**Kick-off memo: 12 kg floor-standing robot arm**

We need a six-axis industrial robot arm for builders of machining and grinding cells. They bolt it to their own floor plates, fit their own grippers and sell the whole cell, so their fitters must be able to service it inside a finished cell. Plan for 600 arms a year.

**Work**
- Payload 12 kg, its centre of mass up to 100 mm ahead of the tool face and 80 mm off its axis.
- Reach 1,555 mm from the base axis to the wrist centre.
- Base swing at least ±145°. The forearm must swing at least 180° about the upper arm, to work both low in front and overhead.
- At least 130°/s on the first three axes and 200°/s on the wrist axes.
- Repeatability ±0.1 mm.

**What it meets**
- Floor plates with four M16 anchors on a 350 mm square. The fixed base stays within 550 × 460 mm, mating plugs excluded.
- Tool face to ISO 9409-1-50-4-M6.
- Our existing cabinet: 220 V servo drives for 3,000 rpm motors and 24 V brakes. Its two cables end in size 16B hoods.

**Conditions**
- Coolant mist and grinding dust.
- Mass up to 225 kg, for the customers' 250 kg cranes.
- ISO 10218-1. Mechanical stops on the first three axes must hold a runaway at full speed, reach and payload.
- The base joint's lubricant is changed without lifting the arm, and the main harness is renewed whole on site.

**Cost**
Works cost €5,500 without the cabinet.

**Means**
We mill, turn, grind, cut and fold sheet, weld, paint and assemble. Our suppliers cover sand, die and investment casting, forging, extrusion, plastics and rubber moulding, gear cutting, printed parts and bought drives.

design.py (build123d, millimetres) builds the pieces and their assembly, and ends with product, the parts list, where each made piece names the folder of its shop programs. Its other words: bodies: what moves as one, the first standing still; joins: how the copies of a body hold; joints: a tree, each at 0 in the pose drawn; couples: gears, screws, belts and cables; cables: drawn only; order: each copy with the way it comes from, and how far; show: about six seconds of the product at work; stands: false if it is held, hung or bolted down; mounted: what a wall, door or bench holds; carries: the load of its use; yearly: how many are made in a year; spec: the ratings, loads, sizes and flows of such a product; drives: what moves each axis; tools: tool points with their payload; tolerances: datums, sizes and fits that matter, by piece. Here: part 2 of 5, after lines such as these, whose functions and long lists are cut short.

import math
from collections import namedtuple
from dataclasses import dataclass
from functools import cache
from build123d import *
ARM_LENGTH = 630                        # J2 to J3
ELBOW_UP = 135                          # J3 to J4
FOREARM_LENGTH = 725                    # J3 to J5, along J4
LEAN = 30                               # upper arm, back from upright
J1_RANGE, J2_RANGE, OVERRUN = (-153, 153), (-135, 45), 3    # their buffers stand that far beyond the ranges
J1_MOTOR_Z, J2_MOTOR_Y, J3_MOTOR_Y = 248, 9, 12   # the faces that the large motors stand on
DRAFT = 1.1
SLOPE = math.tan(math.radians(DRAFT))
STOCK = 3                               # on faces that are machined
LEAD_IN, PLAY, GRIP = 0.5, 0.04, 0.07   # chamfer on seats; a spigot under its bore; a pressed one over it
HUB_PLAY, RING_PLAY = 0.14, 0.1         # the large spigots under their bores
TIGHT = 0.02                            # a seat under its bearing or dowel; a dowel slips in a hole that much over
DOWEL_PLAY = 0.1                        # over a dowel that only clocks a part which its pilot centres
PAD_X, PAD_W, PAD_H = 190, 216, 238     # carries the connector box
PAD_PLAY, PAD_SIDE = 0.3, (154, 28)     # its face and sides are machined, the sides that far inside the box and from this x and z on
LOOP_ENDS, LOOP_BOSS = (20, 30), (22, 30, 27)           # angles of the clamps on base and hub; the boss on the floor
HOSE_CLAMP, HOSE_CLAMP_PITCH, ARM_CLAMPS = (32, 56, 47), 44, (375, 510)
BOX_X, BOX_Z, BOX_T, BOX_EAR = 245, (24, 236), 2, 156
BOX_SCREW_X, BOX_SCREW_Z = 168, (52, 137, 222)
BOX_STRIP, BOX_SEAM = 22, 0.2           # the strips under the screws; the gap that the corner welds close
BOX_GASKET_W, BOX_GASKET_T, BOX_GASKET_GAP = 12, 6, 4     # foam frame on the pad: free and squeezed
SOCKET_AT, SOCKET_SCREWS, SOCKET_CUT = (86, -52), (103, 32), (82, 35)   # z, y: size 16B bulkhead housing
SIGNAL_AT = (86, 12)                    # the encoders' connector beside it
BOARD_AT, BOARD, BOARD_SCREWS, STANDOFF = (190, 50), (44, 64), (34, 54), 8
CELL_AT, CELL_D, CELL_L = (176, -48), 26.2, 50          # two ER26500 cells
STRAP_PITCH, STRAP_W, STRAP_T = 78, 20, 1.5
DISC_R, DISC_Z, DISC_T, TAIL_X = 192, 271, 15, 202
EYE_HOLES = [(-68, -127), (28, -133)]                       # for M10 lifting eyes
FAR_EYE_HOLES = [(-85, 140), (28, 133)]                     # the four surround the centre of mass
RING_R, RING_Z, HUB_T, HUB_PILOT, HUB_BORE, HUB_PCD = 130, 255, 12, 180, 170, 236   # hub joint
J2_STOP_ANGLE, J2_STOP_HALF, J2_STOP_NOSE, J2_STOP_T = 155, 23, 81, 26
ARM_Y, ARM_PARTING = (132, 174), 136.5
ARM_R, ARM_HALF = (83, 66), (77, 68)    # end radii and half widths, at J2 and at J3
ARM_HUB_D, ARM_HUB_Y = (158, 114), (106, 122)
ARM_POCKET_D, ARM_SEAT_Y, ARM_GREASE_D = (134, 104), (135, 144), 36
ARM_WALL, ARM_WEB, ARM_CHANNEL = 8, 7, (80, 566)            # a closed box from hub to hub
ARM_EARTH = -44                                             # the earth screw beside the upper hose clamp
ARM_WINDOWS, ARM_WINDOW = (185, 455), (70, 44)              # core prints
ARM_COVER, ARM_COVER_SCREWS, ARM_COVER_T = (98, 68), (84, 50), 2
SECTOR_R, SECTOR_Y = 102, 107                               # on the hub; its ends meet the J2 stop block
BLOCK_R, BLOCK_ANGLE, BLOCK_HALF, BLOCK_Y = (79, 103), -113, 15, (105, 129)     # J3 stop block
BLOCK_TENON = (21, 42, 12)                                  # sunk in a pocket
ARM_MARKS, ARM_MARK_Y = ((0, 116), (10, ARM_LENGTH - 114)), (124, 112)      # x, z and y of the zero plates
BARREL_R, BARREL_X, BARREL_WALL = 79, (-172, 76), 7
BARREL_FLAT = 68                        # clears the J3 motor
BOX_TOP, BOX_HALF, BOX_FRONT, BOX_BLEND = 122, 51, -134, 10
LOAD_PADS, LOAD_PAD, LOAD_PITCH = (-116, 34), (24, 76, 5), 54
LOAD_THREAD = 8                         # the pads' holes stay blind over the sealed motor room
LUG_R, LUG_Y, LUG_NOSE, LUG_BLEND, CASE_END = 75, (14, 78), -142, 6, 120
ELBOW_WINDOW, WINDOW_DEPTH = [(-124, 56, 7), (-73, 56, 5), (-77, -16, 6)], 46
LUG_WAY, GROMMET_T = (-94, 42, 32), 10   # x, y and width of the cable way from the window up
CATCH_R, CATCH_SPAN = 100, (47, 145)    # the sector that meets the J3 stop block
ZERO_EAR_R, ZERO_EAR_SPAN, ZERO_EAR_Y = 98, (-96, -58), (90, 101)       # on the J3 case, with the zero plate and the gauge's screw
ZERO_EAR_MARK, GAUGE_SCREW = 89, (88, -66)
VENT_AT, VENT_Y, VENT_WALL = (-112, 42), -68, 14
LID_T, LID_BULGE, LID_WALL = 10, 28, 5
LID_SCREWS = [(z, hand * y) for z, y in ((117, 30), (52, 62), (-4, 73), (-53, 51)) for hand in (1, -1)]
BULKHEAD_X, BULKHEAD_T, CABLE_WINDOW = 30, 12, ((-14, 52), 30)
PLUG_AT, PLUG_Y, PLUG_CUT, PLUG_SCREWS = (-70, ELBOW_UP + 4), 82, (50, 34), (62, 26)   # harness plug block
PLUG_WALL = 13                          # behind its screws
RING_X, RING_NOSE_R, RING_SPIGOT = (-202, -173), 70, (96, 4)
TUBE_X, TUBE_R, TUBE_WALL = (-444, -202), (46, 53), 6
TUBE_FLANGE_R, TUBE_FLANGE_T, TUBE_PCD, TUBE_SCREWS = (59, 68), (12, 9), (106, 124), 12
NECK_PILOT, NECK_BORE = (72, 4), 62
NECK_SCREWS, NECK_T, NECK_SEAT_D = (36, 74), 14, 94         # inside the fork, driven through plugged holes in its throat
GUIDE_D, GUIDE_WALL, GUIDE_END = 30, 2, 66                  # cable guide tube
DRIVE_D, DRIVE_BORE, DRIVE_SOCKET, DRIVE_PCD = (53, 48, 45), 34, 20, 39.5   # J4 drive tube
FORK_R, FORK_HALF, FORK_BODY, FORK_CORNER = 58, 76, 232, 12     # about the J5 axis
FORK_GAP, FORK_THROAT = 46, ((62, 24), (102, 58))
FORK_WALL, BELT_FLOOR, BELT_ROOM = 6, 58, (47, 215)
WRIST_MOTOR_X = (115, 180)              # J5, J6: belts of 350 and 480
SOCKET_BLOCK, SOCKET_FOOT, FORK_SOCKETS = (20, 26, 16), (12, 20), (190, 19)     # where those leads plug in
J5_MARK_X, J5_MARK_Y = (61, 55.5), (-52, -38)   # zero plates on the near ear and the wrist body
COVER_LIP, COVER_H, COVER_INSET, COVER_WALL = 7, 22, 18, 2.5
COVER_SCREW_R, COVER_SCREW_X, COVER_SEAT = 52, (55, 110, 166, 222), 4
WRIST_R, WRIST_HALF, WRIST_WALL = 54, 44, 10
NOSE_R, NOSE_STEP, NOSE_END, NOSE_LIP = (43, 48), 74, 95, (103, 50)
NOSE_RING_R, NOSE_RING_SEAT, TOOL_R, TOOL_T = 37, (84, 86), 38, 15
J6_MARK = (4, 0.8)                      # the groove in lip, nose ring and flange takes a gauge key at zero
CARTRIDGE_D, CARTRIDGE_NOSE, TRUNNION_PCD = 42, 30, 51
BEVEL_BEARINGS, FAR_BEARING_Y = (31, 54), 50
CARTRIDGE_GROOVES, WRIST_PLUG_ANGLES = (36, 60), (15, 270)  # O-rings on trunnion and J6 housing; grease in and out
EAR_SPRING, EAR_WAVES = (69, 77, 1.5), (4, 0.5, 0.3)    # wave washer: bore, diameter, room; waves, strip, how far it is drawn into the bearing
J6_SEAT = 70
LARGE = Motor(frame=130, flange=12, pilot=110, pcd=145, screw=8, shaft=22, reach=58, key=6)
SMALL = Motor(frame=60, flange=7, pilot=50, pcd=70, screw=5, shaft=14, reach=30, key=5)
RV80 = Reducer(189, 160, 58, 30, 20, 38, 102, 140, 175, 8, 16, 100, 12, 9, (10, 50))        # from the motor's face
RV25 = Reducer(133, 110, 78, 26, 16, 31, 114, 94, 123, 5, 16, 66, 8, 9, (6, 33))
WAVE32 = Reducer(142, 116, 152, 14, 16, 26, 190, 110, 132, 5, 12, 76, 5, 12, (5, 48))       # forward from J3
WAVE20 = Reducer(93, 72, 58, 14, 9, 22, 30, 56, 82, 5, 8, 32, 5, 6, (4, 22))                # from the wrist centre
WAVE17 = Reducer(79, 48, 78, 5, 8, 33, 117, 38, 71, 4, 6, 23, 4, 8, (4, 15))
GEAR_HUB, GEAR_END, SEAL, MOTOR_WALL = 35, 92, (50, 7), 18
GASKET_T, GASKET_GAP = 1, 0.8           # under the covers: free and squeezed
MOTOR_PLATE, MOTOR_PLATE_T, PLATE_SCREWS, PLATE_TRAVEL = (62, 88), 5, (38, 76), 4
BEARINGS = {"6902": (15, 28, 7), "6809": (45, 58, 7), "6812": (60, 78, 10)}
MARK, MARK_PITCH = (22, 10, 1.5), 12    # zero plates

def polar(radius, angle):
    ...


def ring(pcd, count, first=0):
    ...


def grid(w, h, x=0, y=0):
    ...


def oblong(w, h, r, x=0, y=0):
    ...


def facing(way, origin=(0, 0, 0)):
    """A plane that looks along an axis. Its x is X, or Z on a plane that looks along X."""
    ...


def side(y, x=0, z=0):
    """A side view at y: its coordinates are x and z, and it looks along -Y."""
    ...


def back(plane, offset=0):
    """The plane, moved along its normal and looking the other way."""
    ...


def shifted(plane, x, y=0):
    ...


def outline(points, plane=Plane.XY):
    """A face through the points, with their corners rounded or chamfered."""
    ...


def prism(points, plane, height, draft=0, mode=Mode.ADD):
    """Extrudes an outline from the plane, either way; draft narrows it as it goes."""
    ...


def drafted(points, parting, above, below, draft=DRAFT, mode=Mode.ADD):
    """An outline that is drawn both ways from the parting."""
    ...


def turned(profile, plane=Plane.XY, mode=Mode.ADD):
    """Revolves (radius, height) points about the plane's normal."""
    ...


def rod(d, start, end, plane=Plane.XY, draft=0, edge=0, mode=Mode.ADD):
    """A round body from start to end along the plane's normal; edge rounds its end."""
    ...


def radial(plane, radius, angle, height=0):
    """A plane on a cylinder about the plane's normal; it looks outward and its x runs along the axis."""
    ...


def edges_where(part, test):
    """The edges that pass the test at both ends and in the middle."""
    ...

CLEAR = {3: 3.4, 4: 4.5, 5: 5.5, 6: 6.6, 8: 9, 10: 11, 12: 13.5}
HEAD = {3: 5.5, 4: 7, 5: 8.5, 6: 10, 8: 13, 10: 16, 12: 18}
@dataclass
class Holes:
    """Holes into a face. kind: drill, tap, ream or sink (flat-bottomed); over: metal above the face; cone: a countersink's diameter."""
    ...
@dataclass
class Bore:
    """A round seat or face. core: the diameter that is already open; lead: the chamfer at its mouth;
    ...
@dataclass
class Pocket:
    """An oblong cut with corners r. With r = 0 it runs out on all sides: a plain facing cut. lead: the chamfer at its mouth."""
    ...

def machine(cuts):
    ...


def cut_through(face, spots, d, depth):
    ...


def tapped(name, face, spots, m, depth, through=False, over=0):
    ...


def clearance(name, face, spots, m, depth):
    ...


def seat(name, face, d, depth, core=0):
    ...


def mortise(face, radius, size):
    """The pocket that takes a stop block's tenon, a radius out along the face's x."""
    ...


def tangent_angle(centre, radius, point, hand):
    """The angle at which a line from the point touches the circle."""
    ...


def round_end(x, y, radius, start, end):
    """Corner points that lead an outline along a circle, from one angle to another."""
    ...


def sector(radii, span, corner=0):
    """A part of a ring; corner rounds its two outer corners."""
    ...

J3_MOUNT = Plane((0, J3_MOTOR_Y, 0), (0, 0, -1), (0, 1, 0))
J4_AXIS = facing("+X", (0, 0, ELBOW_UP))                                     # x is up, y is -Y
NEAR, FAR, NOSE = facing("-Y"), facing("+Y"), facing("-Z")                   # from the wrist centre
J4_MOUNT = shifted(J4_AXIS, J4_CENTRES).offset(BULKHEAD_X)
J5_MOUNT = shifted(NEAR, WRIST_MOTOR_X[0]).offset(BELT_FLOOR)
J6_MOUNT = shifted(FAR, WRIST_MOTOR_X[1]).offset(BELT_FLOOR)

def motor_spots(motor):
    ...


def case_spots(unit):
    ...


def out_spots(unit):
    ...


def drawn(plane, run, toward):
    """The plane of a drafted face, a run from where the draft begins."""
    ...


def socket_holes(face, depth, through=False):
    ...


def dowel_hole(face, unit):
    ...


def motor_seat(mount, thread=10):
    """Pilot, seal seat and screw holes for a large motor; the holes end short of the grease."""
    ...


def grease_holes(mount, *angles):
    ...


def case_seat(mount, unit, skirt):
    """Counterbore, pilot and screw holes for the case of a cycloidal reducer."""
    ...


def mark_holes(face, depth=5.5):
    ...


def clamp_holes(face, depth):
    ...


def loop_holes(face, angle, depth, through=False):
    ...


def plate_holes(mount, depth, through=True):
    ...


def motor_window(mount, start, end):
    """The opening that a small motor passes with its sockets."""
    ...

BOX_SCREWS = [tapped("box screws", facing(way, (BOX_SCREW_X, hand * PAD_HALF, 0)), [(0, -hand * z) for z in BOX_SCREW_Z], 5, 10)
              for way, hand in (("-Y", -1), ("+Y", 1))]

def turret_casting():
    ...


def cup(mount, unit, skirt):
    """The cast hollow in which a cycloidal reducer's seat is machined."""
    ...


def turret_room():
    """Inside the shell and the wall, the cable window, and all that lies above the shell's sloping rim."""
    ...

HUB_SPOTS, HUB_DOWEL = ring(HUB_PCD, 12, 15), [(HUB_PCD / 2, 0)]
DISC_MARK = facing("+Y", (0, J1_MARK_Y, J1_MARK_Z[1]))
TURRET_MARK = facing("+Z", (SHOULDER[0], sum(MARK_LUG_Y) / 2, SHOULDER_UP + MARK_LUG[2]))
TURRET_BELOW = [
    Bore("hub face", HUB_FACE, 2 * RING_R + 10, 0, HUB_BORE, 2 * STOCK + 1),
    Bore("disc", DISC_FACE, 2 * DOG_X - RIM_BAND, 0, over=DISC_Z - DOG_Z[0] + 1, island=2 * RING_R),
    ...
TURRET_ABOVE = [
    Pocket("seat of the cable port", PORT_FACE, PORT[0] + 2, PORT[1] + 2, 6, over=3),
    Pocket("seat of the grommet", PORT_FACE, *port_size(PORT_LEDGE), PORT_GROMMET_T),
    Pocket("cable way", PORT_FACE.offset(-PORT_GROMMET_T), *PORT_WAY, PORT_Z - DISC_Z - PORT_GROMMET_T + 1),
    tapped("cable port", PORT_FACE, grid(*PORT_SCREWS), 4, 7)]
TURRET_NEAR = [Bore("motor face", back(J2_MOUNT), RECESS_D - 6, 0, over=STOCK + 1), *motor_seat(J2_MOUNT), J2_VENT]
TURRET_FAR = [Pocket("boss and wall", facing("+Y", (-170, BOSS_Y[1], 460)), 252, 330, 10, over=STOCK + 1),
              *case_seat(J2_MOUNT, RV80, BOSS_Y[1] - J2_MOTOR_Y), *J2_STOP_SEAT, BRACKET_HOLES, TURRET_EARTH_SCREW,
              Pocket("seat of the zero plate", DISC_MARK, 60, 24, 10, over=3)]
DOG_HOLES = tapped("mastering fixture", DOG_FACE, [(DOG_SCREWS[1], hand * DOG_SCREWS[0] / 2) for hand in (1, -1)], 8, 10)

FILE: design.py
# Plugs shut these holes whenever the eyes are out
EYES = tapped("lifting eyes", Plane.XY.offset(DISC_Z + DISC_T), EYE_HOLES + FAR_EYE_HOLES, 10, DISC_T, True)
TURRET_JIG = [DOG_HOLES, mark_holes(TURRET_MARK), mark_holes(DISC_MARK), EYES]


def make_turret():
    with BuildPart() as turret:
        add(turret_casting())
        add(turret_room(), mode=Mode.SUBTRACT)
        machine([*TURRET_BELOW, *TURRET_ABOVE, *TURRET_NEAR, *TURRET_FAR, *TURRET_JIG])
    return turret.part


# The hub hangs under the turret and holds the J1 motor and reducer; z is down from the motor's face
HUB_TOP = J1_MOTOR_Z - RING_Z
HUB_BODY_R = RV80.d / 2 + 6
HUB = [(HUB_BORE / 2, HUB_TOP - 5, -1), (HUB_PILOT / 2 - HUB_PLAY / 2, HUB_TOP - 5, -1), (HUB_PILOT / 2 - HUB_PLAY / 2, HUB_TOP),
       (RING_R, HUB_TOP, -1), (RING_R, HUB_TOP + HUB_T, -1), (HUB_BODY_R, HUB_TOP + HUB_T, 4), (HUB_BODY_R, RV80.seat, -1),
       (RV80.pilot / 2, RV80.seat, -LEAD_IN), (RV80.pilot / 2, MOTOR_WALL, 3), (GEAR_HUB / 2 + 2.5, MOTOR_WALL, -LEAD_IN),
       (GEAR_HUB / 2 + 2.5, 8 + SEAL[1]), (SEAL[0] / 2, 8 + SEAL[1]), (SEAL[0] / 2, 7, -LEAD_IN), (LARGE.pilot / 2, 7),
       (LARGE.pilot / 2, 0, -LEAD_IN), (HUB_BORE / 2, 0)]
HUB_HOLES = [clearance("hub screws", Plane.XY.offset(HUB_TOP + HUB_T), HUB_SPOTS, 10, HUB_T),
             Holes("dowel", Plane.XY.offset(HUB_TOP + HUB_T), HUB_DOWEL, "drill", 8 + DOWEL_PLAY, HUB_T, True),
             case_seat(Plane.XY, RV80, 0)[2], motor_seat(Plane.XY)[3], loop_holes(Plane.XY.offset(HUB_TOP + HUB_T), -LOOP_ENDS[1], HUB_T, True)]
HUB_INLET = grease_holes(Plane.XY, 90)      # a tube brings it up beside the motor


def make_j1_hub():
    with BuildPart() as hub:
        turned(HUB)
        machine([*HUB_HOLES, HUB_INLET])
    return hub.part


# ================================================================ upper arm
ARM_WAIST, ARM_NECK = 1.2 * ARM_R[0], ARM_LENGTH - 1.2 * ARM_R[1]


def arm_half(z):
    return ARM_HALF[0] + (ARM_HALF[1] - ARM_HALF[0]) * (z - ARM_WAIST) / (ARM_NECK - ARM_WAIST)


def arm_strip(ends, inset, r):
    return [(hand * (arm_half(z) - inset), z, r) for hand, z in ((1, ends[0]), (1, ends[1]), (-1, ends[1]), (-1, ends[0]))]


def arm_outline():
    waist, neck = (ARM_HALF[0], ARM_WAIST), (ARM_HALF[1], ARM_NECK)
    low, high = tangent_angle((0, 0), ARM_R[0], waist, -1), tangent_angle((0, ARM_LENGTH), ARM_R[1], neck, 1)
    return [(*waist, 200), (*neck, 200), *round_end(0, ARM_LENGTH, ARM_R[1], high, 180 - high), (-neck[0], neck[1], 200),
            (-waist[0], waist[1], 200), *round_end(0, 0, ARM_R[0], 180 - low, 360 + low)]


ARM_COVER_SPOTS = grid(*ARM_COVER_SCREWS)
ARM_ENDS = list(zip((0, ARM_LENGTH), (RV80, RV25), ARM_HUB_D, ARM_HUB_Y, (J2_MOTOR_Y + RV80.face, J3_MOTOR_Y + RV25.face), ARM_SEAT_Y, ARM_POCKET_D))
BLOCK_SCREW = (sum(BLOCK_R) / 2, 0)
BLOCK_FACE = side(BLOCK_Y[1], 0, ARM_LENGTH).rotated((0, -BLOCK_ANGLE, 0))     # x runs out through the J3 stop block
# The sector fills what the J2 stop block and the travel leave of the circle; angles from the arm's x toward its z
SECTOR_SPAN = (90 + LEAN + J2_RANGE[1] + OVERRUN - J2_STOP_ANGLE + J2_STOP_HALF, 450 + LEAN + J2_RANGE[0] - OVERRUN - J2_STOP_ANGLE - J2_STOP_HALF)
ARM_ROOM_Y = (ARM_Y[0] + ARM_WEB, ARM_Y[1] - ARM_WEB)


@cache
def arm_casting():
    (near, far), (start, end) = ARM_Y, SECTOR_SPAN
    with BuildPart() as arm:
        drafted(arm_outline(), side(ARM_PARTING), ARM_PARTING - near, far - ARM_PARTING, 1.5)
        fillet(edges_where(arm, lambda p: abs(p.Y - near) < 0.01), 4)
        fillet(edges_where(arm, lambda p: abs(p.Y - far) < 0.01), 2)
        prism([polar(ARM_R[0] - 16, start), polar(SECTOR_R, start), *round_end(0, 0, SECTOR_R, start, end), polar(SECTOR_R, end), polar(ARM_R[0] - 16, end)],
              side(ARM_PARTING), ARM_PARTING - SECTOR_Y, 1.5)
        for z, _, d, y, face, _, _ in ARM_ENDS:
            rod(d - 2, -4, near - y + STOCK, side(near, 0, z), 1.5)
            rod(ARM_GREASE_D, y - STOCK, face + 7, facing("+Y", (0, 0, z)), 5, 4, Mode.SUBTRACT)
        prism(oblong(BLOCK_TENON[0] + 12, BLOCK_TENON[1] + 12, 10, BLOCK_SCREW[0]), BLOCK_FACE.offset(BLOCK_Y[1] - near - 2), near + 2 - BLOCK_Y[1] + STOCK, 5)
        for (x, z), y in zip(ARM_MARKS, ARM_MARK_Y):
            prism(oblong(MARK[0] + 6, MARK[1] + 6, 3, x, z), side(near + 2), near + 2 - y, 4)
    return arm.part


@cache
def arm_room():
    """Inside the box, with its two windows and a solid corner under the J3 stop block, and the pockets of the carrier screws."""
    (near, far), outside = ARM_ROOM_Y, side(ARM_Y[1] + 1)
    with BuildPart() as room:
        prism(arm_strip(ARM_CHANNEL, ARM_WALL, 12), side(far), far - near)
        fillet(edges_where(room, lambda p: p.Y < near + 0.01) + edges_where(room, lambda p: p.Y > far - 0.01), 4)
        prism(oblong(60, BLOCK_TENON[1] + 30, 10, BLOCK_SCREW[0] - 9, -5), BLOCK_FACE, BLOCK_Y[1] - ARM_Y[1], mode=Mode.SUBTRACT)
        for z in ARM_WINDOWS:
            prism(oblong(*ARM_WINDOW, 10, 0, z), outside, ARM_WEB + 2)
        for z, *_, floor, pocket in ARM_ENDS:
            rod(pocket, 0, ARM_Y[1] + 1 - floor - 2, side(ARM_Y[1] + 1, 0, z), 2, 4)
    return room.part


ARM_NEAR, ARM_FAR, ARM_HUB_HOLES, ARM_PLUGS = [], [], [], []
for z, unit, d, hub_y, face_y, seat_y, _ in ARM_ENDS:
    carrier_face = Plane((0, face_y, z), (0, 0, -1), (0, -1, 0))
    ARM_NEAR += [Bore("hub", side(hub_y, 0, z), d + 2, 0, ARM_GREASE_D - 12, STOCK + 2),
                 seat("carrier pilot", side(hub_y, 0, z), unit.out_d, face_y - hub_y, ARM_GREASE_D - 12)]
    ARM_HUB_HOLES += [dowel_hole(carrier_face, unit), clearance("carrier screws", carrier_face, out_spots(unit), unit.out_screw, seat_y - face_y)]
    ARM_PLUGS += [tapped("grease plug", facing("+Y", (0, seat_y + 2, z)), [(0, 0)], 8, seat_y - face_y - 4, True)]
    ARM_FAR += [Bore("screw seats", facing("+Y", (0, seat_y, z)), unit.out_pcd + HEAD[unit.out_screw] + 3, 0, over=STOCK,
                     island=unit.out_pcd - HEAD[unit.out_screw] - 3)]
BLOCK_HOLE = tapped("stop block", BLOCK_FACE.offset(-BLOCK_TENON[2]), [BLOCK_SCREW], 10, 17)
ARM_NEAR += [Bore("boss of the stop block", shifted(BLOCK_FACE, *BLOCK_SCREW), 60, 0, over=STOCK + 1), mortise(BLOCK_FACE, BLOCK_SCREW[0], BLOCK_TENON)]
ARM_MARK_FACES = [side(y, x, z) for (x, z), y in zip(ARM_MARKS, ARM_MARK_Y)]
ARM_CLAMP_FACES = [Plane((0, ARM_Y[1], z), (0, 0, 1), (0, 1, 0)) for z in ARM_CLAMPS]
ARM_COVER_FACES = [facing("+Y", (0, ARM_Y[1], z)) for z in ARM_WINDOWS]
ARM_COVER_HOLES = [tapped("cover", face, ARM_COVER_SPOTS, 5, ARM_WEB, True) for face in ARM_COVER_FACES]
ARM_EARTH_SCREW = tapped("earth screw", shifted(ARM_CLAMP_FACES[1], 0, ARM_EARTH), [(0, 0)], 5, ARM_WEB, True)
ARM_JIG = [*ARM_HUB_HOLES, BLOCK_HOLE, *ARM_COVER_HOLES, ARM_EARTH_SCREW, *map(mark_holes, ARM_MARK_FACES), *(clamp_holes(face, ARM_WEB) for face in ARM_CLAMP_FACES)]


def make_upper_arm():
    with BuildPart() as arm:
        add(arm_casting())
        add(arm_room(), mode=Mode.SUBTRACT)
        machine([*ARM_PLUGS, *ARM_NEAR, *ARM_FAR, *ARM_JIG])
    return arm.part


ARM_COVER_OUTLINE = oblong(*ARM_COVER, 8)


def make_arm_cover():
    with BuildPart() as cover:
        prism(ARM_COVER_OUTLINE, Plane.XY, ARM_COVER_T)
        cut_through(Plane.XY.offset(ARM_COVER_T), ARM_COVER_SPOTS, CLEAR[5], ARM_COVER_T)
    return cover.part


ARM_GASKET = (ARM_COVER_OUTLINE, oblong(*ARM_WINDOW, 10), ARM_COVER_SPOTS, 5)


def make_arm_gasket():
    return gasket(*ARM_GASKET)


# ================================================================ elbow
def elbow_section(inset=0):
    """Barrel and motor box about the J4 axis: x is up."""
    radius, corner = BARREL_R - inset, (BOX_TOP - inset, BOX_HALF - inset * 0.8, max(13 - inset, 5))
    start = tangent_angle((0, 0), radius, corner, 1)
    return [(corner[0] + corner[1] * SLOPE, 0), corner, *round_end(0, 0, radius, start, 360 - start), (corner[0], -corner[1], corner[2])]


def lug_outline():
    """The lug that hangs from the barrel round the J3 axis, seen from the side."""
    nose, heel = (LUG_NOSE, BARREL_FLAT), (LUG_R - 3, BARREL_FLAT)
    return [(heel[0], ELBOW_UP), (LUG_NOSE - 6, ELBOW_UP), (*nose, 30),
            *round_end(0, 0, LUG_R, tangent_angle((0, 0), LUG_R, nose, 1), 360 + tangent_angle((0, 0), LUG_R, (heel[0], ELBOW_UP), -1))]


PLUG_FACE, PLUG_PAD = facing("+Y", (PLUG_AT[0], PLUG_Y, PLUG_AT[1])), oblong(PLUG_SCREWS[0] + 16, PLUG_CUT[1] + 16, 8)
ELBOW_MARK = side(ZERO_EAR_Y[0], ARM_MARKS[1][0], -ZERO_EAR_MARK)
VENT_FACE = side(VENT_Y, VENT_AT[0], ELBOW_UP + VENT_AT[1])
MARK_GAP = MARK[1] / 2 + 0.5
SEAM_MARKS = [Plane((x, 1 - BARREL_R, ELBOW_UP), (0, 0, 1), (0, -1, 0)) for x in (BARREL_X[0] + MARK_GAP, RING_X[1] - MARK_GAP)]


@cache
def elbow_casting():
    front, rear = BARREL_X[0] - STOCK, BARREL_X[1] + STOCK
    half = LARGE.frame / 2 + 4
    with BuildPart() as elbow:
        prism(elbow_section(), J4_AXIS.offset(BOX_FRONT), rear - BOX_FRONT)
        drafted(oblong(4 * rear - 2 * BOX_FRONT, 4 * BOX_TOP, 0, 2 * rear, ELBOW_UP), side(0), BARREL_R + 1, BARREL_R + 1, mode=Mode.INTERSECT)
        fillet([e for e in edges_where(elbow, lambda p: p.X < BOX_FRONT + 2 and p.Z > ELBOW_UP + 15) if abs(e.center().Y) > 1], 9)
        rod(2 * BARREL_R, front, BOX_FRONT + 20, J4_AXIS)
        fillet(edges_where(elbow, lambda p: abs(math.hypot(p.Y, p.Z - ELBOW_UP) - BARREL_R) < 0.02 and -1 < p.X - BOX_FRONT < 12 and p.Z > ELBOW_UP + 10), BOX_BLEND)
        for x in LOAD_PADS:
            drafted(oblong(LOAD_PAD[0], 20, 2, x, ELBOW_UP + BOX_TOP + LOAD_PAD[2] + STOCK - 10), side(0), LOAD_PAD[1] / 2, LOAD_PAD[1] / 2)
        prism(oblong(2 * half, 40, 10, 0, BARREL_FLAT - 20), side(LUG_Y[0] + 1), BARREL_R, mode=Mode.SUBTRACT)
        # lug, J3 case, the motor's seat with its four ears
        lug = prism(lug_outline(), side(LUG_Y[0]), LUG_Y[0] - LUG_Y[1], DRAFT, Mode.PRIVATE)
        add(lug.fillet(4, [e for e in edges_where(lug, lambda p: abs(p.Y - LUG_Y[0]) < 0.01) if e.center().Z < ELBOW_UP - 1]))
        fillet(edges_where(elbow, lambda p: abs(math.hypot(p.Y, p.Z - ELBOW_UP) - BARREL_R) < 0.02 and p.Z < ELBOW_UP and p.Y > LUG_Y[0] - 1 and front < p.X < 1 - half),
               LUG_BLEND)
        rod(2 * LUG_R - 3, LUG_Y[1] - 2, CASE_END + STOCK, FAR, DRAFT)
        rod(LARGE.frame - 4, J3_MOTOR_Y - STOCK, LUG_Y[0] + 2, FAR)
        for x, z in motor_spots(LARGE):
            rod(26, J3_MOTOR_Y - STOCK, 48, facing("+Y", (x, 0, z)), 2, 8)
        # stop sector, the zero plate's ear and the pad of the plug block
        prism([polar(LUG_R - 12, CATCH_SPAN[0]), polar(CATCH_R, CATCH_SPAN[0]), *round_end(0, 0, CATCH_R - 0.5, CATCH_SPAN[0] + 4, CATCH_SPAN[1] - 4),
               polar(CATCH_R, CATCH_SPAN[1]), polar(LUG_R - 12, CATCH_SPAN[1])], side(LUG_Y[1] - 2), LUG_Y[1] - CASE_END, DRAFT)
        prism(sector((LUG_R - 12, ZERO_EAR_R), ZERO_EAR_SPAN, 4), side(ZERO_EAR_Y[0]), ZERO_EAR_Y[0] - ZERO_EAR_Y[1])
        prism(PLUG_PAD, PLUG_FACE.offset(-20), 20 + STOCK, 2)
        cup(J3_MOUNT, RV25, CASE_END - J3_MOTOR_Y)
    return elbow.part


@cache
def elbow_room():
    """The motor room, the belt room behind the bulkhead, and the cable ways."""
    front, rear, bulkhead = BOX_FRONT + BARREL_WALL, BARREL_X[1] + 2 * STOCK, BULKHEAD_X - BULKHEAD_T
    (z, y), d = CABLE_WINDOW
    with BuildPart() as room:
        prism(elbow_section(BARREL_WALL), J4_AXIS.offset(front), bulkhead - front)
        fillet(edges_where(room, lambda p: abs(p.X - front) < 0.01), 4)
        prism(elbow_section(BARREL_WALL), J4_AXIS.offset(BULKHEAD_X + STOCK), rear - BULKHEAD_X - STOCK)
        prism(oblong(2 * BARREL_R + 14, 40, 10, 10, BARREL_FLAT + BARREL_WALL - 20), side(BARREL_R), 2 * BARREL_R, mode=Mode.SUBTRACT)
        for spot in LID_SCREWS:
            rod(11, BULKHEAD_X, rear + 1, shifted(J4_AXIS, *spot), mode=Mode.SUBTRACT)
        for x in LOAD_PADS:
            prism(oblong(LOAD_PAD[0], 14, 3, x, ELBOW_UP + BOX_TOP - 2), side(LOAD_PAD[1] / 2), LOAD_PAD[1], mode=Mode.SUBTRACT)
        rod(20, 4, -VENT_WALL, VENT_FACE, edge=2, mode=Mode.SUBTRACT)
        prism(PLUG_PAD, PLUG_FACE, -PLUG_WALL, mode=Mode.SUBTRACT)
        rod(WAVE32.pilot - 2 * STOCK, BARREL_X[0] - 2 * STOCK, front + 6, J4_AXIS)
        rod(WAVE32.d - 2 * STOCK, BARREL_X[0] - 2 * STOCK, -WAVE32.seat - STOCK, J4_AXIS)
        rod(DRIVE_D[0] - 1, bulkhead - 1, BULKHEAD_X + STOCK + 1, J4_AXIS)
        motor_window(J4_MOUNT, -BULKHEAD_T - 1, STOCK + 1)
        for hand in (1, -1):
            rod(d, bulkhead - 1, BULKHEAD_X + STOCK + 1, shifted(J4_AXIS, z, hand * y))
        # the hollow in the lug, open to its window
        prism(oblong(128, 62, 8, -54, BARREL_FLAT + 31), side(LUG_Y[1] - 10), LUG_Y[1] - LUG_Y[0] - 20)
        prism(ELBOW_WINDOW, side(LUG_Y[0] + WINDOW_DEPTH), WINDOW_DEPTH + 6)
        prism(oblong(LUG_WAY[2], LUG_WAY[2], 6, *LUG_WAY[:2]), Plane.XY.offset(BARREL_FLAT - 25), 30)
    return room.part


ELBOW_FRONT_FACE, ELBOW_REAR_FACE = back(J4_AXIS, BARREL_X[0]), J4_AXIS.offset(BARREL_X[1])
J4_SEAT = back(J4_AXIS, -WAVE32.seat)
LOAD_FACES = [facing("+Z", (x, 0, ELBOW_UP + BOX_TOP + LOAD_PAD[2])) for x in LOAD_PADS]
VENT_HOLE = tapped("vent plug", VENT_FACE, [(0, 0)], 8, VENT_WALL, True)     # opens the motor room for a leak test
ELBOW_FRONT = [Bore("front face", ELBOW_FRONT_FACE, 2 * BARREL_R + 4, 0, WAVE32.d - 8, 2 * STOCK + 1),
               seat("J4 reducer seat", ELBOW_FRONT_FACE, WAVE32.d, -BARREL_X[0] - WAVE32.seat, WAVE32.pilot - 8),
               Bore("room for the reducer", J4_SEAT, WAVE32.pilot + 2, WAVE32.back + 3, WAVE32.pilot - 8),
               tapped("case screws", J4_SEAT, case_spots(WAVE32), 5, 11)]
LID_HOLES = tapped("cover", ELBOW_REAR_FACE, LID_SCREWS, 4, 10)
J4_SOCKET = Plane(J4_AXIS.from_local_coords((*CABLE_WINDOW[0], BULKHEAD_X + STOCK)), (0, 1, 0), (1, 0, 0))     # in the belt room
ELBOW_REAR = [Pocket("rear face", shifted(ELBOW_REAR_FACE, (BOX_TOP - BARREL_R) / 2), BOX_TOP + BARREL_R + 8, 2 * BARREL_R + 4, over=2 * STOCK + 1),
              Pocket("seat of the motor plate", J4_MOUNT, MOTOR_PLATE[0] + 2, MOTOR_PLATE[1] + 2, 10, over=STOCK + 1),
              Bore("bearing boss", J4_AXIS.offset(BULKHEAD_X), 74, 0, DRIVE_D[0] - 2, STOCK + 1),
              seat("bearing seat", J4_AXIS.offset(BULKHEAD_X), BEARINGS["6809"][1] - TIGHT, BEARINGS["6809"][2], DRIVE_D[0] - 2),
              plate_holes(J4_MOUNT, BULKHEAD_T), socket_holes(J4_SOCKET, 7), LID_HOLES]
ELBOW_NEAR = [Pocket("motor face", back(J3_MOUNT), LARGE.frame + 3, LARGE.frame + 3, 10, over=STOCK + 1), *motor_seat(J3_MOUNT, 15),
              Pocket("seat of the zero plate", shifted(SEAM_MARKS[0], 0, 1), MARK[0] + 6, MARK[1] + 4, 3, over=2),
              mark_holes(SEAM_MARKS[0], BARREL_R - WAVE32.d / 2),      # they open into the J4 reducer's seat, which is bored after them
              Bore("seat of the vent plug", VENT_FACE, 16, 0, over=8), VENT_HOLE]
PLUG_HOLES = tapped("plug block", PLUG_FACE, grid(*PLUG_SCREWS), 4, 8)
*J3_CASE_SEAT, J3_CASE_HOLES = case_seat(J3_MOUNT, RV25, CASE_END - J3_MOTOR_Y)
ELBOW_FAR = [Bore("end of the J3 case", FAR.offset(CASE_END), 2 * LUG_R + 2, 0, RV25.d - 10, 2 * STOCK + 1),
             *J3_CASE_SEAT,
             Pocket("seat of the plug block", PLUG_FACE, PLUG_SCREWS[0] + 20, PLUG_CUT[1] + 20, 10, over=STOCK + 1),
             Pocket("way for the plug block", PLUG_FACE, *PLUG_CUT, 5, 17), PLUG_HOLES]
ELBOW_ABOVE = [cut for face in LOAD_FACES for cut in (Pocket("load pad", face, LOAD_PAD[0] + 4, LOAD_PAD[1] + 4, 6, over=STOCK + 1),
                                                      tapped("load pad", face, [(0, -LOAD_PITCH / 2), (0, LOAD_PITCH / 2)], 6, LOAD_THREAD))]
GAUGE_HOLE = tapped("mastering gauge", side(ZERO_EAR_Y[0]), [polar(*GAUGE_SCREW)], 8, ZERO_EAR_Y[1] - ZERO_EAR_Y[0], True)
J3_PLUG = tapped("grease plug", radial(J3_MOUNT, LUG_R - 0.5, -90, MOTOR_WALL + 22), [(0, 0)], 8, LUG_R - RV25.pilot / 2 + 5, True, 1)
ELBOW_JIG = [J3_CASE_HOLES, J3_PLUG, GAUGE_HOLE, mark_holes(ELBOW_MARK)]


def make_elbow_housing():
    with BuildPart() as elbow:
        add(elbow_casting())
        add(elbow_room(), mode=Mode.SUBTRACT)
        machine([*ELBOW_FRONT, *ELBOW_REAR, *ELBOW_NEAR, *ELBOW_FAR, *ELBOW_ABOVE, *ELBOW_JIG])
    return elbow.part


@cache
def lid_casting():
    """z is back from the elbow's rear face; the bulge gives the wrist cables their turn."""
    with BuildPart() as lid:
        prism(elbow_section(), Plane.XY.offset(-STOCK), LID_T + STOCK, 1.5)
        fillet(edges_where(lid, lambda p: abs(p.Z - LID_T) < 0.01), 2.5)
        rod(2 * BARREL_R - 7, LID_T - 3, LID_BULGE, draft=4, edge=7)
    return lid.part


@cache
def lid_room():
    with BuildPart() as room:
        rod(2 * BARREL_R - 28, -2 * STOCK, LID_BULGE - LID_WALL, draft=3, edge=5)
        prism(oblong(70, 70, 12, 70), Plane.XY.offset(-2 * STOCK), 2 * STOCK + LID_T - LID_WALL, 5)
    return room.part


LID_SEAT = Plane.XY.offset(LID_T - 4)
LID_INSIDE = [Pocket("joint face", back(shifted(Plane.XY, (BOX_TOP - BARREL_R) / 2)), BOX_TOP + BARREL_R + 8, 2 * BARREL_R + 4, over=2 * STOCK + 1)]
LID_OUTSIDE = [*(Bore("screw notch", shifted(LID_SEAT, *spot), 14, 0, over=LID_BULGE - 4) for spot in LID_SCREWS),
               clearance("screws", LID_SEAT, LID_SCREWS, 4, LID_T - 4)]


def make_elbow_cover():
    with BuildPart() as lid:
        add(lid_casting())
        add(lid_room(), mode=Mode.SUBTRACT)
        machine([*LID_INSIDE, *LID_OUTSIDE])
    return lid.part


def gasket(outside, inside, spots, m):
    with BuildPart() as part:
        prism(outside, Plane.XY, GASKET_T)
        prism(inside, Plane.XY, GASKET_T, mode=Mode.SUBTRACT)
        cut_through(Plane.XY.offset(GASKET_T), spots, CLEAR[m], GASKET_T)
    return part.part


ELBOW_GASKET = (elbow_section(), elbow_section(BARREL_WALL + 5), LID_SCREWS, 4)


def make_elbow_gasket():
    return gasket(*ELBOW_GASKET)


# ================================================================ forearm; z runs back along J4 from the J3 axis
RING_FRONT = RING_X[0] - RING_SPIGOT[1]
J4_RING = [(GUIDE_D / 2 - GUIDE_WALL, RING_FRONT, -LEAD_IN), (RING_SPIGOT[0] / 2 - RING_PLAY / 2, RING_FRONT, -LEAD_IN),
           (RING_SPIGOT[0] / 2 - RING_PLAY / 2, RING_X[0]), (RING_NOSE_R, RING_X[0]), (BARREL_R, RING_X[0] + 10), (BARREL_R, RING_X[1], -LEAD_IN), (WAVE32.d / 2 + 1, RING_X[1]),
           (WAVE32.d / 2 + 1, -WAVE32.seat - WAVE32.front - 2, 1), (WAVE32.out_d / 2, -WAVE32.seat - WAVE32.front - 2, -LEAD_IN),
           (WAVE32.out_d / 2, -WAVE32.face), (GUIDE_D / 2, -WAVE32.face, -LEAD_IN), (GUIDE_D / 2, RING_FRONT + 3), (GUIDE_D / 2 - GUIDE_WALL, RING_FRONT + 3)]
RING_SCREW_SEAT = back(Plane.XY, RING_FRONT + 6)
TUBE_SPOTS = [grid(*NECK_SCREWS), ring(TUBE_PCD[1], TUBE_SCREWS, 180 / TUBE_SCREWS)]
TUBE_DOWELS = [[(pcd / 2, 0)] for pcd in TUBE_PCD]
RING_MARK = Plane((0, BARREL_R - 1, RING_X[1] - MARK_GAP), (1, 0, 0), (0, 1, 0))
RING_HOLES = [Holes("reducer screws", RING_SCREW_SEAT, out_spots(WAVE32), "sink", 9.5, 0, over=6),
              clearance("reducer screws", RING_SCREW_SEAT, out_spots(WAVE32), 5, -WAVE32.face - RING_FRONT - 6),
              tapped("tube screws", back(Plane.XY, RING_X[0]), TUBE_SPOTS[1], 5, 12),
              Holes("dowel", back(Plane.XY, RING_X[0]), TUBE_DOWELS[1], "ream", 5 - TIGHT, 7.5)]
RING_DOWEL = dowel_hole(Plane.XY.offset(-WAVE32.face), WAVE32)
RING_SIDE = [Pocket("seat of the zero plate", shifted(RING_MARK, 0, -1), MARK[0] + 6, MARK[1] + 4, 3, over=2), mark_holes(RING_MARK)]


def make_j4_ring():
    with BuildPart() as part:
        turned(J4_RING)
        machine([*RING_HOLES, RING_DOWEL, *RING_SIDE])
    return part.part


TUBE_FRONT, TUBE_REAR = TUBE_X[0] + TUBE_FLANGE_T[0], TUBE_X[1] - TUBE_FLANGE_T[1]
TUBE_OUTSIDE = [(NECK_PILOT[0] / 2 - PLAY / 2, TUBE_X[0] - NECK_PILOT[1], -LEAD_IN), (NECK_PILOT[0] / 2 - PLAY / 2, TUBE_X[0]),
                (TUBE_FLANGE_R[0], TUBE_X[0], -1), (TUBE_FLANGE_R[0], TUBE_FRONT, -1), (TUBE_R[0], TUBE_FRONT, 2),
                (TUBE_R[1], TUBE_REAR, 2), (TUBE_FLANGE_R[1], TUBE_REAR, -1), (TUBE_FLANGE_R[1], TUBE_X[1], -LEAD_IN)]
TUBE_SEAT = [(RING_SPIGOT[0] / 2, TUBE_X[1], -LEAD_IN), (RING_SPIGOT[0] / 2, RING_FRONT - 1)]
TUBE_CORE = [(TUBE_R[1] - TUBE_WALL - 2, RING_FRONT - 1), (TUBE_R[1] - TUBE_WALL - 2, TUBE_REAR - 20), (TUBE_R[0] - TUBE_WALL, TUBE_FRONT + 14),
             (NECK_BORE / 2, TUBE_X[0] + 4), (NECK_BORE / 2, TUBE_X[0] - NECK_PILOT[1])]
FOREARM_TUBE = TUBE_OUTSIDE + TUBE_SEAT + TUBE_CORE
TUBE_FACES = (back(Plane.XY, TUBE_X[0]), Plane.XY.offset(TUBE_X[1]))
TUBE_HOLES = [tapped("neck screws", TUBE_FACES[0], TUBE_SPOTS[0], 6, 12.5), clearance("ring screws", TUBE_FACES[1], TUBE_SPOTS[1], 5, TUBE_FLANGE_T[1]),
              *(Holes("dowel", face, dowel, "drill", 5 + 2 * DOWEL_PLAY, t, True) for face, dowel, t in zip(TUBE_FACES, TUBE_DOWELS, TUBE_FLANGE_T))]


def make_forearm_tube():
    with BuildPart() as tube:
        turned(FOREARM_TUBE)
        machine(TUBE_HOLES)
    return tube.part


# ================================================================ fork, about the J5 axis
FORK_END = FOREARM_LENGTH + TUBE_X[0]
NECK = facing("+X")


def fork_outline(inset=0, corner=FORK_CORNER):
    radius = FORK_R - inset
    return [(FORK_BODY - inset, -radius, corner), (FORK_BODY - inset, radius, corner), *round_end(0, 0, radius, 90, 270)]


def neck_section(x, high, half, r):
    """A section of the neck: x is up. Its top and bottom fall away from the parting."""
    edge = high - half * SLOPE
    return outline([(high, 0), (edge, half, r), (-edge, half, r), (-high, 0), (-edge, -half, r), (edge, -half, r)], NECK.offset(x))


def belt_room(inset=0):
    reach, end = (size - inset for size in BELT_ROOM)
    return [(end, -reach, 10), (end, reach, 10), *round_end(0, 0, reach, 90, 270)]


def throat(grow=0):
    """The gap between the ears, seen from the side."""
    (x0, z0), (x1, z1) = FORK_THROAT
    far = x1 + (x1 - x0) * 12 / (z1 - z0)
    return [(-FORK_R - 12, -z1 - 12), (far + grow, -z1 - 12), (x0 + grow, -z0, 20), (x0 + grow, z0, 20), (far + grow, z1 + 12), (-FORK_R - 12, z1 + 12)]

@cache
def fork_casting():
    high, half = FORK_R + 1.5, FORK_HALF + STOCK
    start = FORK_BODY - 6
    with BuildPart() as fork:
        drafted([(start + 2, -high), (start + 2, high), *round_end(0, 0, high, 90, 270)], side(0), half, half)
        prism(oblong(20, 4 * high, 0, start + 10), side(2 * half), 4 * half, mode=Mode.SUBTRACT)
        loft([neck_section(start, high, half, 2), neck_section(start + 12, high, half - 4, 14), neck_section(start + 26, high - 0.5, half - 13, 36),
              neck_section(start + 42, high - 0.5, FORK_R + 2, 52), neck_section(FORK_END + STOCK + 1, high - 0.5, FORK_R + 0.5, 56)])
        drafted(oblong(2 * (FORK_END + STOCK), 4 * high, 0), side(0), 2 * half, 2 * half, mode=Mode.INTERSECT)
        prism(oblong(8, MARK[0] + 6, 2, 4 - J5_MARK_X[0]), side(0), MARK[1] / 2 + 2 - J5_MARK_Y[0], DRAFT)
    return fork.part


@cache
def fork_room():
    """The motor room, its windows and the belt rooms, with the gap between the ears."""
    inner, wide = FORK_R - FORK_WALL, BELT_FLOOR - 8
    with BuildPart() as room:
        prism(oblong(FORK_BODY - 50, 2 * inner, 8, FORK_BODY / 2 + 25), side(wide), 2 * wide)
        prism(throat(FORK_WALL + 3), side(wide + 1), 2 * wide + 2, mode=Mode.SUBTRACT)
        turned([(0, FORK_BODY - 10), (inner - 3, FORK_BODY - 10), (inner - 3, FORK_END - NECK_T - 2, 2), (NECK_BORE / 2, FORK_END - NECK_T - 2),
                (NECK_BORE / 2, FORK_END + 2 * STOCK), (0, FORK_END + 2 * STOCK)], NECK)
        for mount in (J5_MOUNT, J6_MOUNT):
            motor_window(mount, -12, STOCK + 1)
        for plane in (NEAR, FAR):
            prism(oblong(WRIST_MOTOR_X[1] - WRIST_MOTOR_X[0] + SMALL.frame + 4, SMALL.frame + 3, 4, sum(WRIST_MOTOR_X) / 2), plane.offset(wide - 3), 16)
            prism(belt_room(STOCK), plane.offset(BELT_FLOOR + STOCK), FORK_HALF + STOCK - BELT_FLOOR)
        rod(WAVE20.pilot - 8, -FORK_HALF, FORK_HALF, FAR)
        prism(throat(), side(FORK_GAP), 2 * FORK_GAP)
    return room.part


COVER_SPOTS = [(-COVER_SCREW_R, 0), (COVER_SCREW_X[-1], 0), *(polar(COVER_SCREW_R, a) for a in (100, 260)),
               *((x, hand * (COVER_SCREW_R - 2 * (x == COVER_SCREW_X[-1]))) for x in COVER_SCREW_X for hand in (1, -1))]


def fork_side(plane, mount):
    reach, end = BELT_ROOM
    face, floor = plane.offset(FORK_HALF), plane.offset(BELT_FLOOR)
    return [Pocket("cover face", shifted(face, FORK_BODY / 2 - 22), FORK_BODY + 86, 2 * FORK_R + 6, over=2 * STOCK + 1),
            Bore("belt room", face, 2 * reach, FORK_HALF - BELT_FLOOR, WAVE20.pilot - 10),
            Pocket("belt room", shifted(face, end / 2 - 5), end + 10, 2 * reach, 10, FORK_HALF - BELT_FLOOR),
            tapped("cover screws", face, COVER_SPOTS, 3, 8), plate_holes(mount, 8)]


EAR = BELT_FLOOR - FORK_GAP
# The J5 and J6 motors plug in under the near cover
WRIST_SOCKETS = [Plane(NEAR.from_local_coords((FORK_SOCKETS[0], hand * FORK_SOCKETS[1], BELT_FLOOR)), (hand, 0, 0), NEAR.z_dir) for hand in (1, -1)]
FORK_NEAR = [*fork_side(NEAR, J5_MOUNT), *(socket_holes(face, 8, True) for face in WRIST_SOCKETS),
             seat("J5 reducer pilot", NEAR.offset(BELT_FLOOR), WAVE20.pilot, EAR + 1, WAVE20.pilot - 10),
             tapped("case screws", NEAR.offset(BELT_FLOOR), case_spots(WAVE20), 5, EAR, True)]
# The reducer locates the wrist along J5; the far bearing's outer ring slides in its seat against a wave spring
EAR_SHOULDER = FAR_BEARING_Y - EAR_SPRING[2]
FORK_FAR = [*fork_side(FAR, J6_MOUNT), seat("bearing seat", FAR.offset(BELT_FLOOR), BEARINGS["6812"][1] + TIGHT, BELT_FLOOR - EAR_SHOULDER, WAVE20.pilot - 10),
            Bore("shoulder", FAR.offset(EAR_SHOULDER), EAR_SPRING[0] + 1, EAR_SHOULDER - FORK_GAP + 1, WAVE20.pilot - 10)]
NECK_FACE = NECK.offset(FORK_END)
FORK_NECK = [Bore("neck face", NECK_FACE, 2 * FORK_R + 12, 0, NECK_BORE - 2, 2 * STOCK + 1),
             seat("tube pilot", NECK_FACE, NECK_PILOT[0], NECK_PILOT[1] + 1, NECK_BORE - 2),
             clearance("neck screws", NECK_FACE, TUBE_SPOTS[0], 6, NECK_T), Holes("dowel", NECK_FACE, TUBE_DOWELS[0], "ream", 5 - TIGHT, 7.5)]
NECK_SEAT = Bore("seats of the neck screws", back(NECK_FACE, -NECK_T), NECK_SEAT_D, 0, over=5)
THROAT_HOLES = tapped("ways to the neck screws", back(NECK, FORK_THROAT[0][0]), TUBE_SPOTS[0], 12, FORK_WALL + 6, True)
FORK_MARK = drawn(facing("-X", (-J5_MARK_X[0], 0, 0)), -J5_MARK_Y[0], Vector(0, -1, 0))
FORK_JIG = [THROAT_HOLES, mark_holes(FORK_MARK)]


def make_fork():
    with BuildPart() as fork:
        add(fork_casting())
        add(fork_room(), mode=Mode.SUBTRACT)
        machine([*FORK_NEAR, *FORK_FAR, *FORK_NECK, NECK_SEAT, *FORK_JIG])
    return fork.part


def cover_body(wall=0):
    """The cover's outside, or with a wall the room in it: a lip, a shoulder and a flat crown."""
    lip, crown = COVER_LIP - wall * 0.5, COVER_H - wall
    rows = [(-1 if wall else 0, wall, FORK_CORNER - wall), (lip, wall + 0.3, FORK_CORNER - wall), (crown, COVER_INSET + wall * 0.4, 9)]
    with BuildPart() as body:
        loft([outline(fork_outline(inset, corner), Plane.XY.offset(z)) for z, inset, corner in rows], ruled=True)
        fillet(edges_where(body, lambda p: abs(p.Z - crown) < 0.01), 14 - wall)
        fillet(edges_where(body, lambda p: abs(p.Z - lip) < 0.01), 6 - wall)
    return body.part


@cache
def cover_outside():
    with BuildPart() as cover:
        add(cover_body())
        for spot in COVER_SPOTS:
            rod(7.2, COVER_H, COVER_SEAT, shifted(Plane.XY, *spot), 1, mode=Mode.SUBTRACT)
        cut_through(Plane.XY.offset(COVER_SEAT), COVER_SPOTS, CLEAR[3], COVER_SEAT)
    return cover.part


@cache
def cover_room():
    with BuildPart() as room:
        add(cover_body(COVER_WALL))
        for spot in COVER_SPOTS:
            rod(10.6, COVER_H, 0, shifted(Plane.XY, *spot), 1, mode=Mode.SUBTRACT)
        prism(oblong(4 * FORK_BODY, 4 * FORK_R, 0), Plane.XY, -2, mode=Mode.SUBTRACT)
    return room.part


def make_wrist_cover():
    with BuildPart() as cover:
        add(cover_outside())
        add(cover_room(), mode=Mode.SUBTRACT)
    return cover.part


WRIST_GASKET = (fork_outline(), belt_room(), COVER_SPOTS, 3)


def make_wrist_gasket():
    return gasket(*WRIST_GASKET)


# ================================================================ wrist body
WRIST_MARK = facing("-X", (-J5_MARK_X[1], J5_MARK_Y[1], 0))


@cache
def wrist_casting():
    half, (lip_end, lip_span) = WRIST_HALF + STOCK, NOSE_LIP
    with BuildPart() as wrist:
        turned([(0, 0), (NOSE_R[0], 0), (NOSE_R[1] - 2, NOSE_STEP + 2, 6), (NOSE_R[1], NOSE_STEP + 7, 6), (NOSE_R[1], lip_end), (0, lip_end)], NOSE)
        prism([(0, 0), polar(90, 90 + lip_span), (-90, 0), (-90, -90), (90, -90), (90, 0), polar(90, 90 - lip_span)], NOSE.offset(NOSE_END), 10, mode=Mode.SUBTRACT)
        barrel = turned([(0, -half - 2), (WRIST_R, -half - 2), (WRIST_R, half + 2), (0, half + 2)], FAR, Mode.PRIVATE)
        add(barrel & drafted(oblong(4 * WRIST_R, 2 * half + 2, 0), NECK, 2 * WRIST_R, 2 * WRIST_R, mode=Mode.PRIVATE))
        prism(oblong(MARK[0] + 4, MARK[1] + 4, 2), WRIST_MARK.offset(-6), 6, 5)
    return wrist.part


J5_WEB = -WAVE20.face + 8


@cache
def wrist_room():
    with BuildPart() as room:
        turned([(0, J5_WEB + 2), (WRIST_R - WRIST_WALL, J5_WEB + 2, 6), (WRIST_R - WRIST_WALL, WRIST_HALF - 18, 6), (CARTRIDGE_D / 2 - STOCK, WRIST_HALF - 18),
                (CARTRIDGE_D / 2 - STOCK, WRIST_HALF + 8), (0, WRIST_HALF + 8)], FAR)
        turned([(0, 0), (CARTRIDGE_D / 2 - STOCK, 0), (CARTRIDGE_D / 2 - STOCK, J6_SEAT + STOCK), (WAVE17.d / 2 - STOCK, J6_SEAT + STOCK),
                (WAVE17.d / 2 - STOCK, NOSE_LIP[0] + 4), (0, NOSE_LIP[0] + 4)], NOSE)
    return room.part


def wrist_flat(plane):
    face = plane.offset(WRIST_HALF)
    return [Bore("side", face, 2 * WRIST_R + 10, 0, over=9), Pocket("side", facing("+Y" if plane is FAR else "-Y", face.origin + Vector(0, 0, 20 - NOSE_STEP)), 60, 40, 10, over=5)]


TRUNNION_SPOTS = ring(TRUNNION_PCD, 4, 45)
WRIST_NEAR = [*wrist_flat(NEAR), Bore("room for the reducer", NEAR.offset(WRIST_HALF), WAVE20.pilot + 2, WRIST_HALF - WAVE20.face - 5),
              seat("output pilot", NEAR.offset(WAVE20.face + 5), WAVE20.out_d, 5), dowel_hole(NEAR.offset(WAVE20.face), WAVE20),
              clearance("J5 output screws", NEAR.offset(WAVE20.face), out_spots(WAVE20), 5, J5_WEB + WAVE20.face + 2)]
WRIST_FAR = [*wrist_flat(FAR), seat("trunnion pilot", FAR.offset(WRIST_HALF), CARTRIDGE_D, 20, CARTRIDGE_D - 8),
             Bore("screw seats", FAR.offset(J5_WEB), CARTRIDGE_D - 0.8, 0, over=STOCK),
             tapped("trunnion screws", FAR.offset(WRIST_HALF), TRUNNION_SPOTS, 4, 12)]
WRIST_NOSE = [Bore("lip", NOSE.offset(NOSE_END), NOSE_RING_SEAT[0] + 4, 0, WAVE17.d - 8, NOSE_LIP[0] - NOSE_END + 1),
              seat("seat of the nose ring", NOSE.offset(NOSE_END), NOSE_RING_SEAT[0], NOSE_END - NOSE_RING_SEAT[1], WAVE17.d - 8),
              Bore("room for the reducer", NOSE.offset(NOSE_RING_SEAT[1]), WAVE17.d + 1, NOSE_RING_SEAT[1] - J6_SEAT, CARTRIDGE_D - 8),
              seat("cartridge pilot", NOSE.offset(J6_SEAT), CARTRIDGE_D, J6_SEAT - CARTRIDGE_NOSE + 1, CARTRIDGE_D - 8),
              Pocket("zero mark", shifted(NOSE.offset(NOSE_LIP[0]), 0, NOSE_R[1] - 2), J6_MARK[0], 14, 1.5, 6)]
J6_CASE_HOLES = tapped("case screws", NOSE.offset(J6_SEAT), case_spots(WAVE17), 4, 10)
NOSE_SET_SCREWS = [tapped("nose ring", radial(NOSE, NOSE_R[1], angle, (NOSE_RING_SEAT[1] + NOSE_END) / 2), [(0, 0)], 3,
                          NOSE_R[1] - NOSE_RING_SEAT[0] / 2 + 0.5, True) for angle in (90, 270)]

# The mitre gears run in grease; the room's joint face on the J5 reducer is made up with flange sealant
WRIST_PLUGS = [tapped("grease plug", radial(FAR, WRIST_R, angle, 5), [(0, 0)], 6, WRIST_WALL + 0.5, True) for angle in WRIST_PLUG_ANGLES]
WRIST_JIG = [J6_CASE_HOLES, *NOSE_SET_SCREWS, *WRIST_PLUGS, mark_holes(WRIST_MARK)]


def make_wrist_body():
    with BuildPart() as wrist:
        add(wrist_casting())
        add(wrist_room(), mode=Mode.SUBTRACT)
        machine([*WRIST_NEAR, *WRIST_FAR, *WRIST_NOSE, *WRIST_JIG])
    return wrist.part


# ================================================================ sheet pieces
def flap(length, width, edge):
    """Section of a bend and its flap, from the flat back at x = 0 toward -x."""
    t = BOX_T
    return [(0, 0), (0, edge * width, 2 * t), (-length, edge * width), (-length, edge * (width - t)), (-t, edge * (width - t), t), (-t, 0)]


BOX_W, BOX_H, BOX_MID = PAD_W / 2 + BOX_T, (BOX_Z[1] - BOX_Z[0]) / 2, sum(BOX_Z) / 2     # half sizes
BOX_BACK = facing("+X", (BOX_X, 0, 0))     # x is up, y is -Y
BOX_SOCKETS = [shifted(BOX_BACK, z, -y) for z, y in (SOCKET_AT, SIGNAL_AT)]
BOX_BOARD, BOX_CELLS = (shifted(BOX_BACK, z, -y) for z, y in (BOARD_AT, CELL_AT))
STRAP_SPOTS = [(0, -STRAP_PITCH / 2), (0, STRAP_PITCH / 2)]
CLINCH = {3: (4.2, 6.3, 1.5), 4: (5.4, 7.9, 2)}     # self-clinching nuts: shank, body, height
SOCKET_HOLES = [Holes("connector nuts", face, grid(*SOCKET_SCREWS), "drill", CLINCH[4][0], BOX_T, True) for face in BOX_SOCKETS]
STRAP_HOLES = clearance("battery strap", BOX_CELLS, STRAP_SPOTS, 3, BOX_T)
STANDOFF_HOLES = Holes("standoffs", BOX_BOARD, grid(*BOARD_SCREWS), "drill", CLINCH[3][0], BOX_T, True)


BOX_LID = BOX_X - PAD_X - BOX_GASKET_GAP     # the top and bottom flaps end flush with the frame, on the gasket


def make_connector_box():
    # The four corner seams and their reliefs are welded tight and dressed; the welds are left off
    t, centre = BOX_T, (BOX_X, 0, BOX_MID)
    plan, elevation = facing("+Z", centre), facing("-Y", centre)
    with BuildPart() as box:
        for edge in (1, -1):
            prism(flap(BOX_X - BOX_EAR, BOX_W, edge), plan.offset(2 * t - BOX_H), 2 * BOX_H - 4 * t)
            prism(flap(BOX_LID, BOX_H, edge), elevation.offset(2 * t - BOX_W), 2 * BOX_W - 4 * t)
            # beyond the bends the flaps widen to close the corners
            prism(oblong(BOX_X - BOX_EAR - 2 * t, t, 0, -(BOX_X - BOX_EAR) / 2 - t, edge * (BOX_W - t / 2)), plan.offset(-BOX_H), 2 * BOX_H)
            prism(oblong(BOX_LID - 2 * t, t, 0, -BOX_LID / 2 - t, edge * (BOX_H - t / 2)), elevation.offset(t + BOX_SEAM - BOX_W), PAD_W - 2 * BOX_SEAM)
        for face in BOX_SOCKETS:
            prism(oblong(*SOCKET_CUT, 3), face, -t, mode=Mode.SUBTRACT)
        machine([*SOCKET_HOLES, STRAP_HOLES, STANDOFF_HOLES, *(clearance("", h.face.offset(PAD_PLAY + t), h.spots, 5, t) for h in BOX_SCREWS)])
    return box.part


STRIP_OUTLINE, STRIP_SPOTS = oblong(BOX_STRIP, 2 * BOX_H, 1, BOX_EAR + BOX_STRIP / 2, BOX_MID), [(BOX_SCREW_X, z) for z in BOX_SCREW_Z]
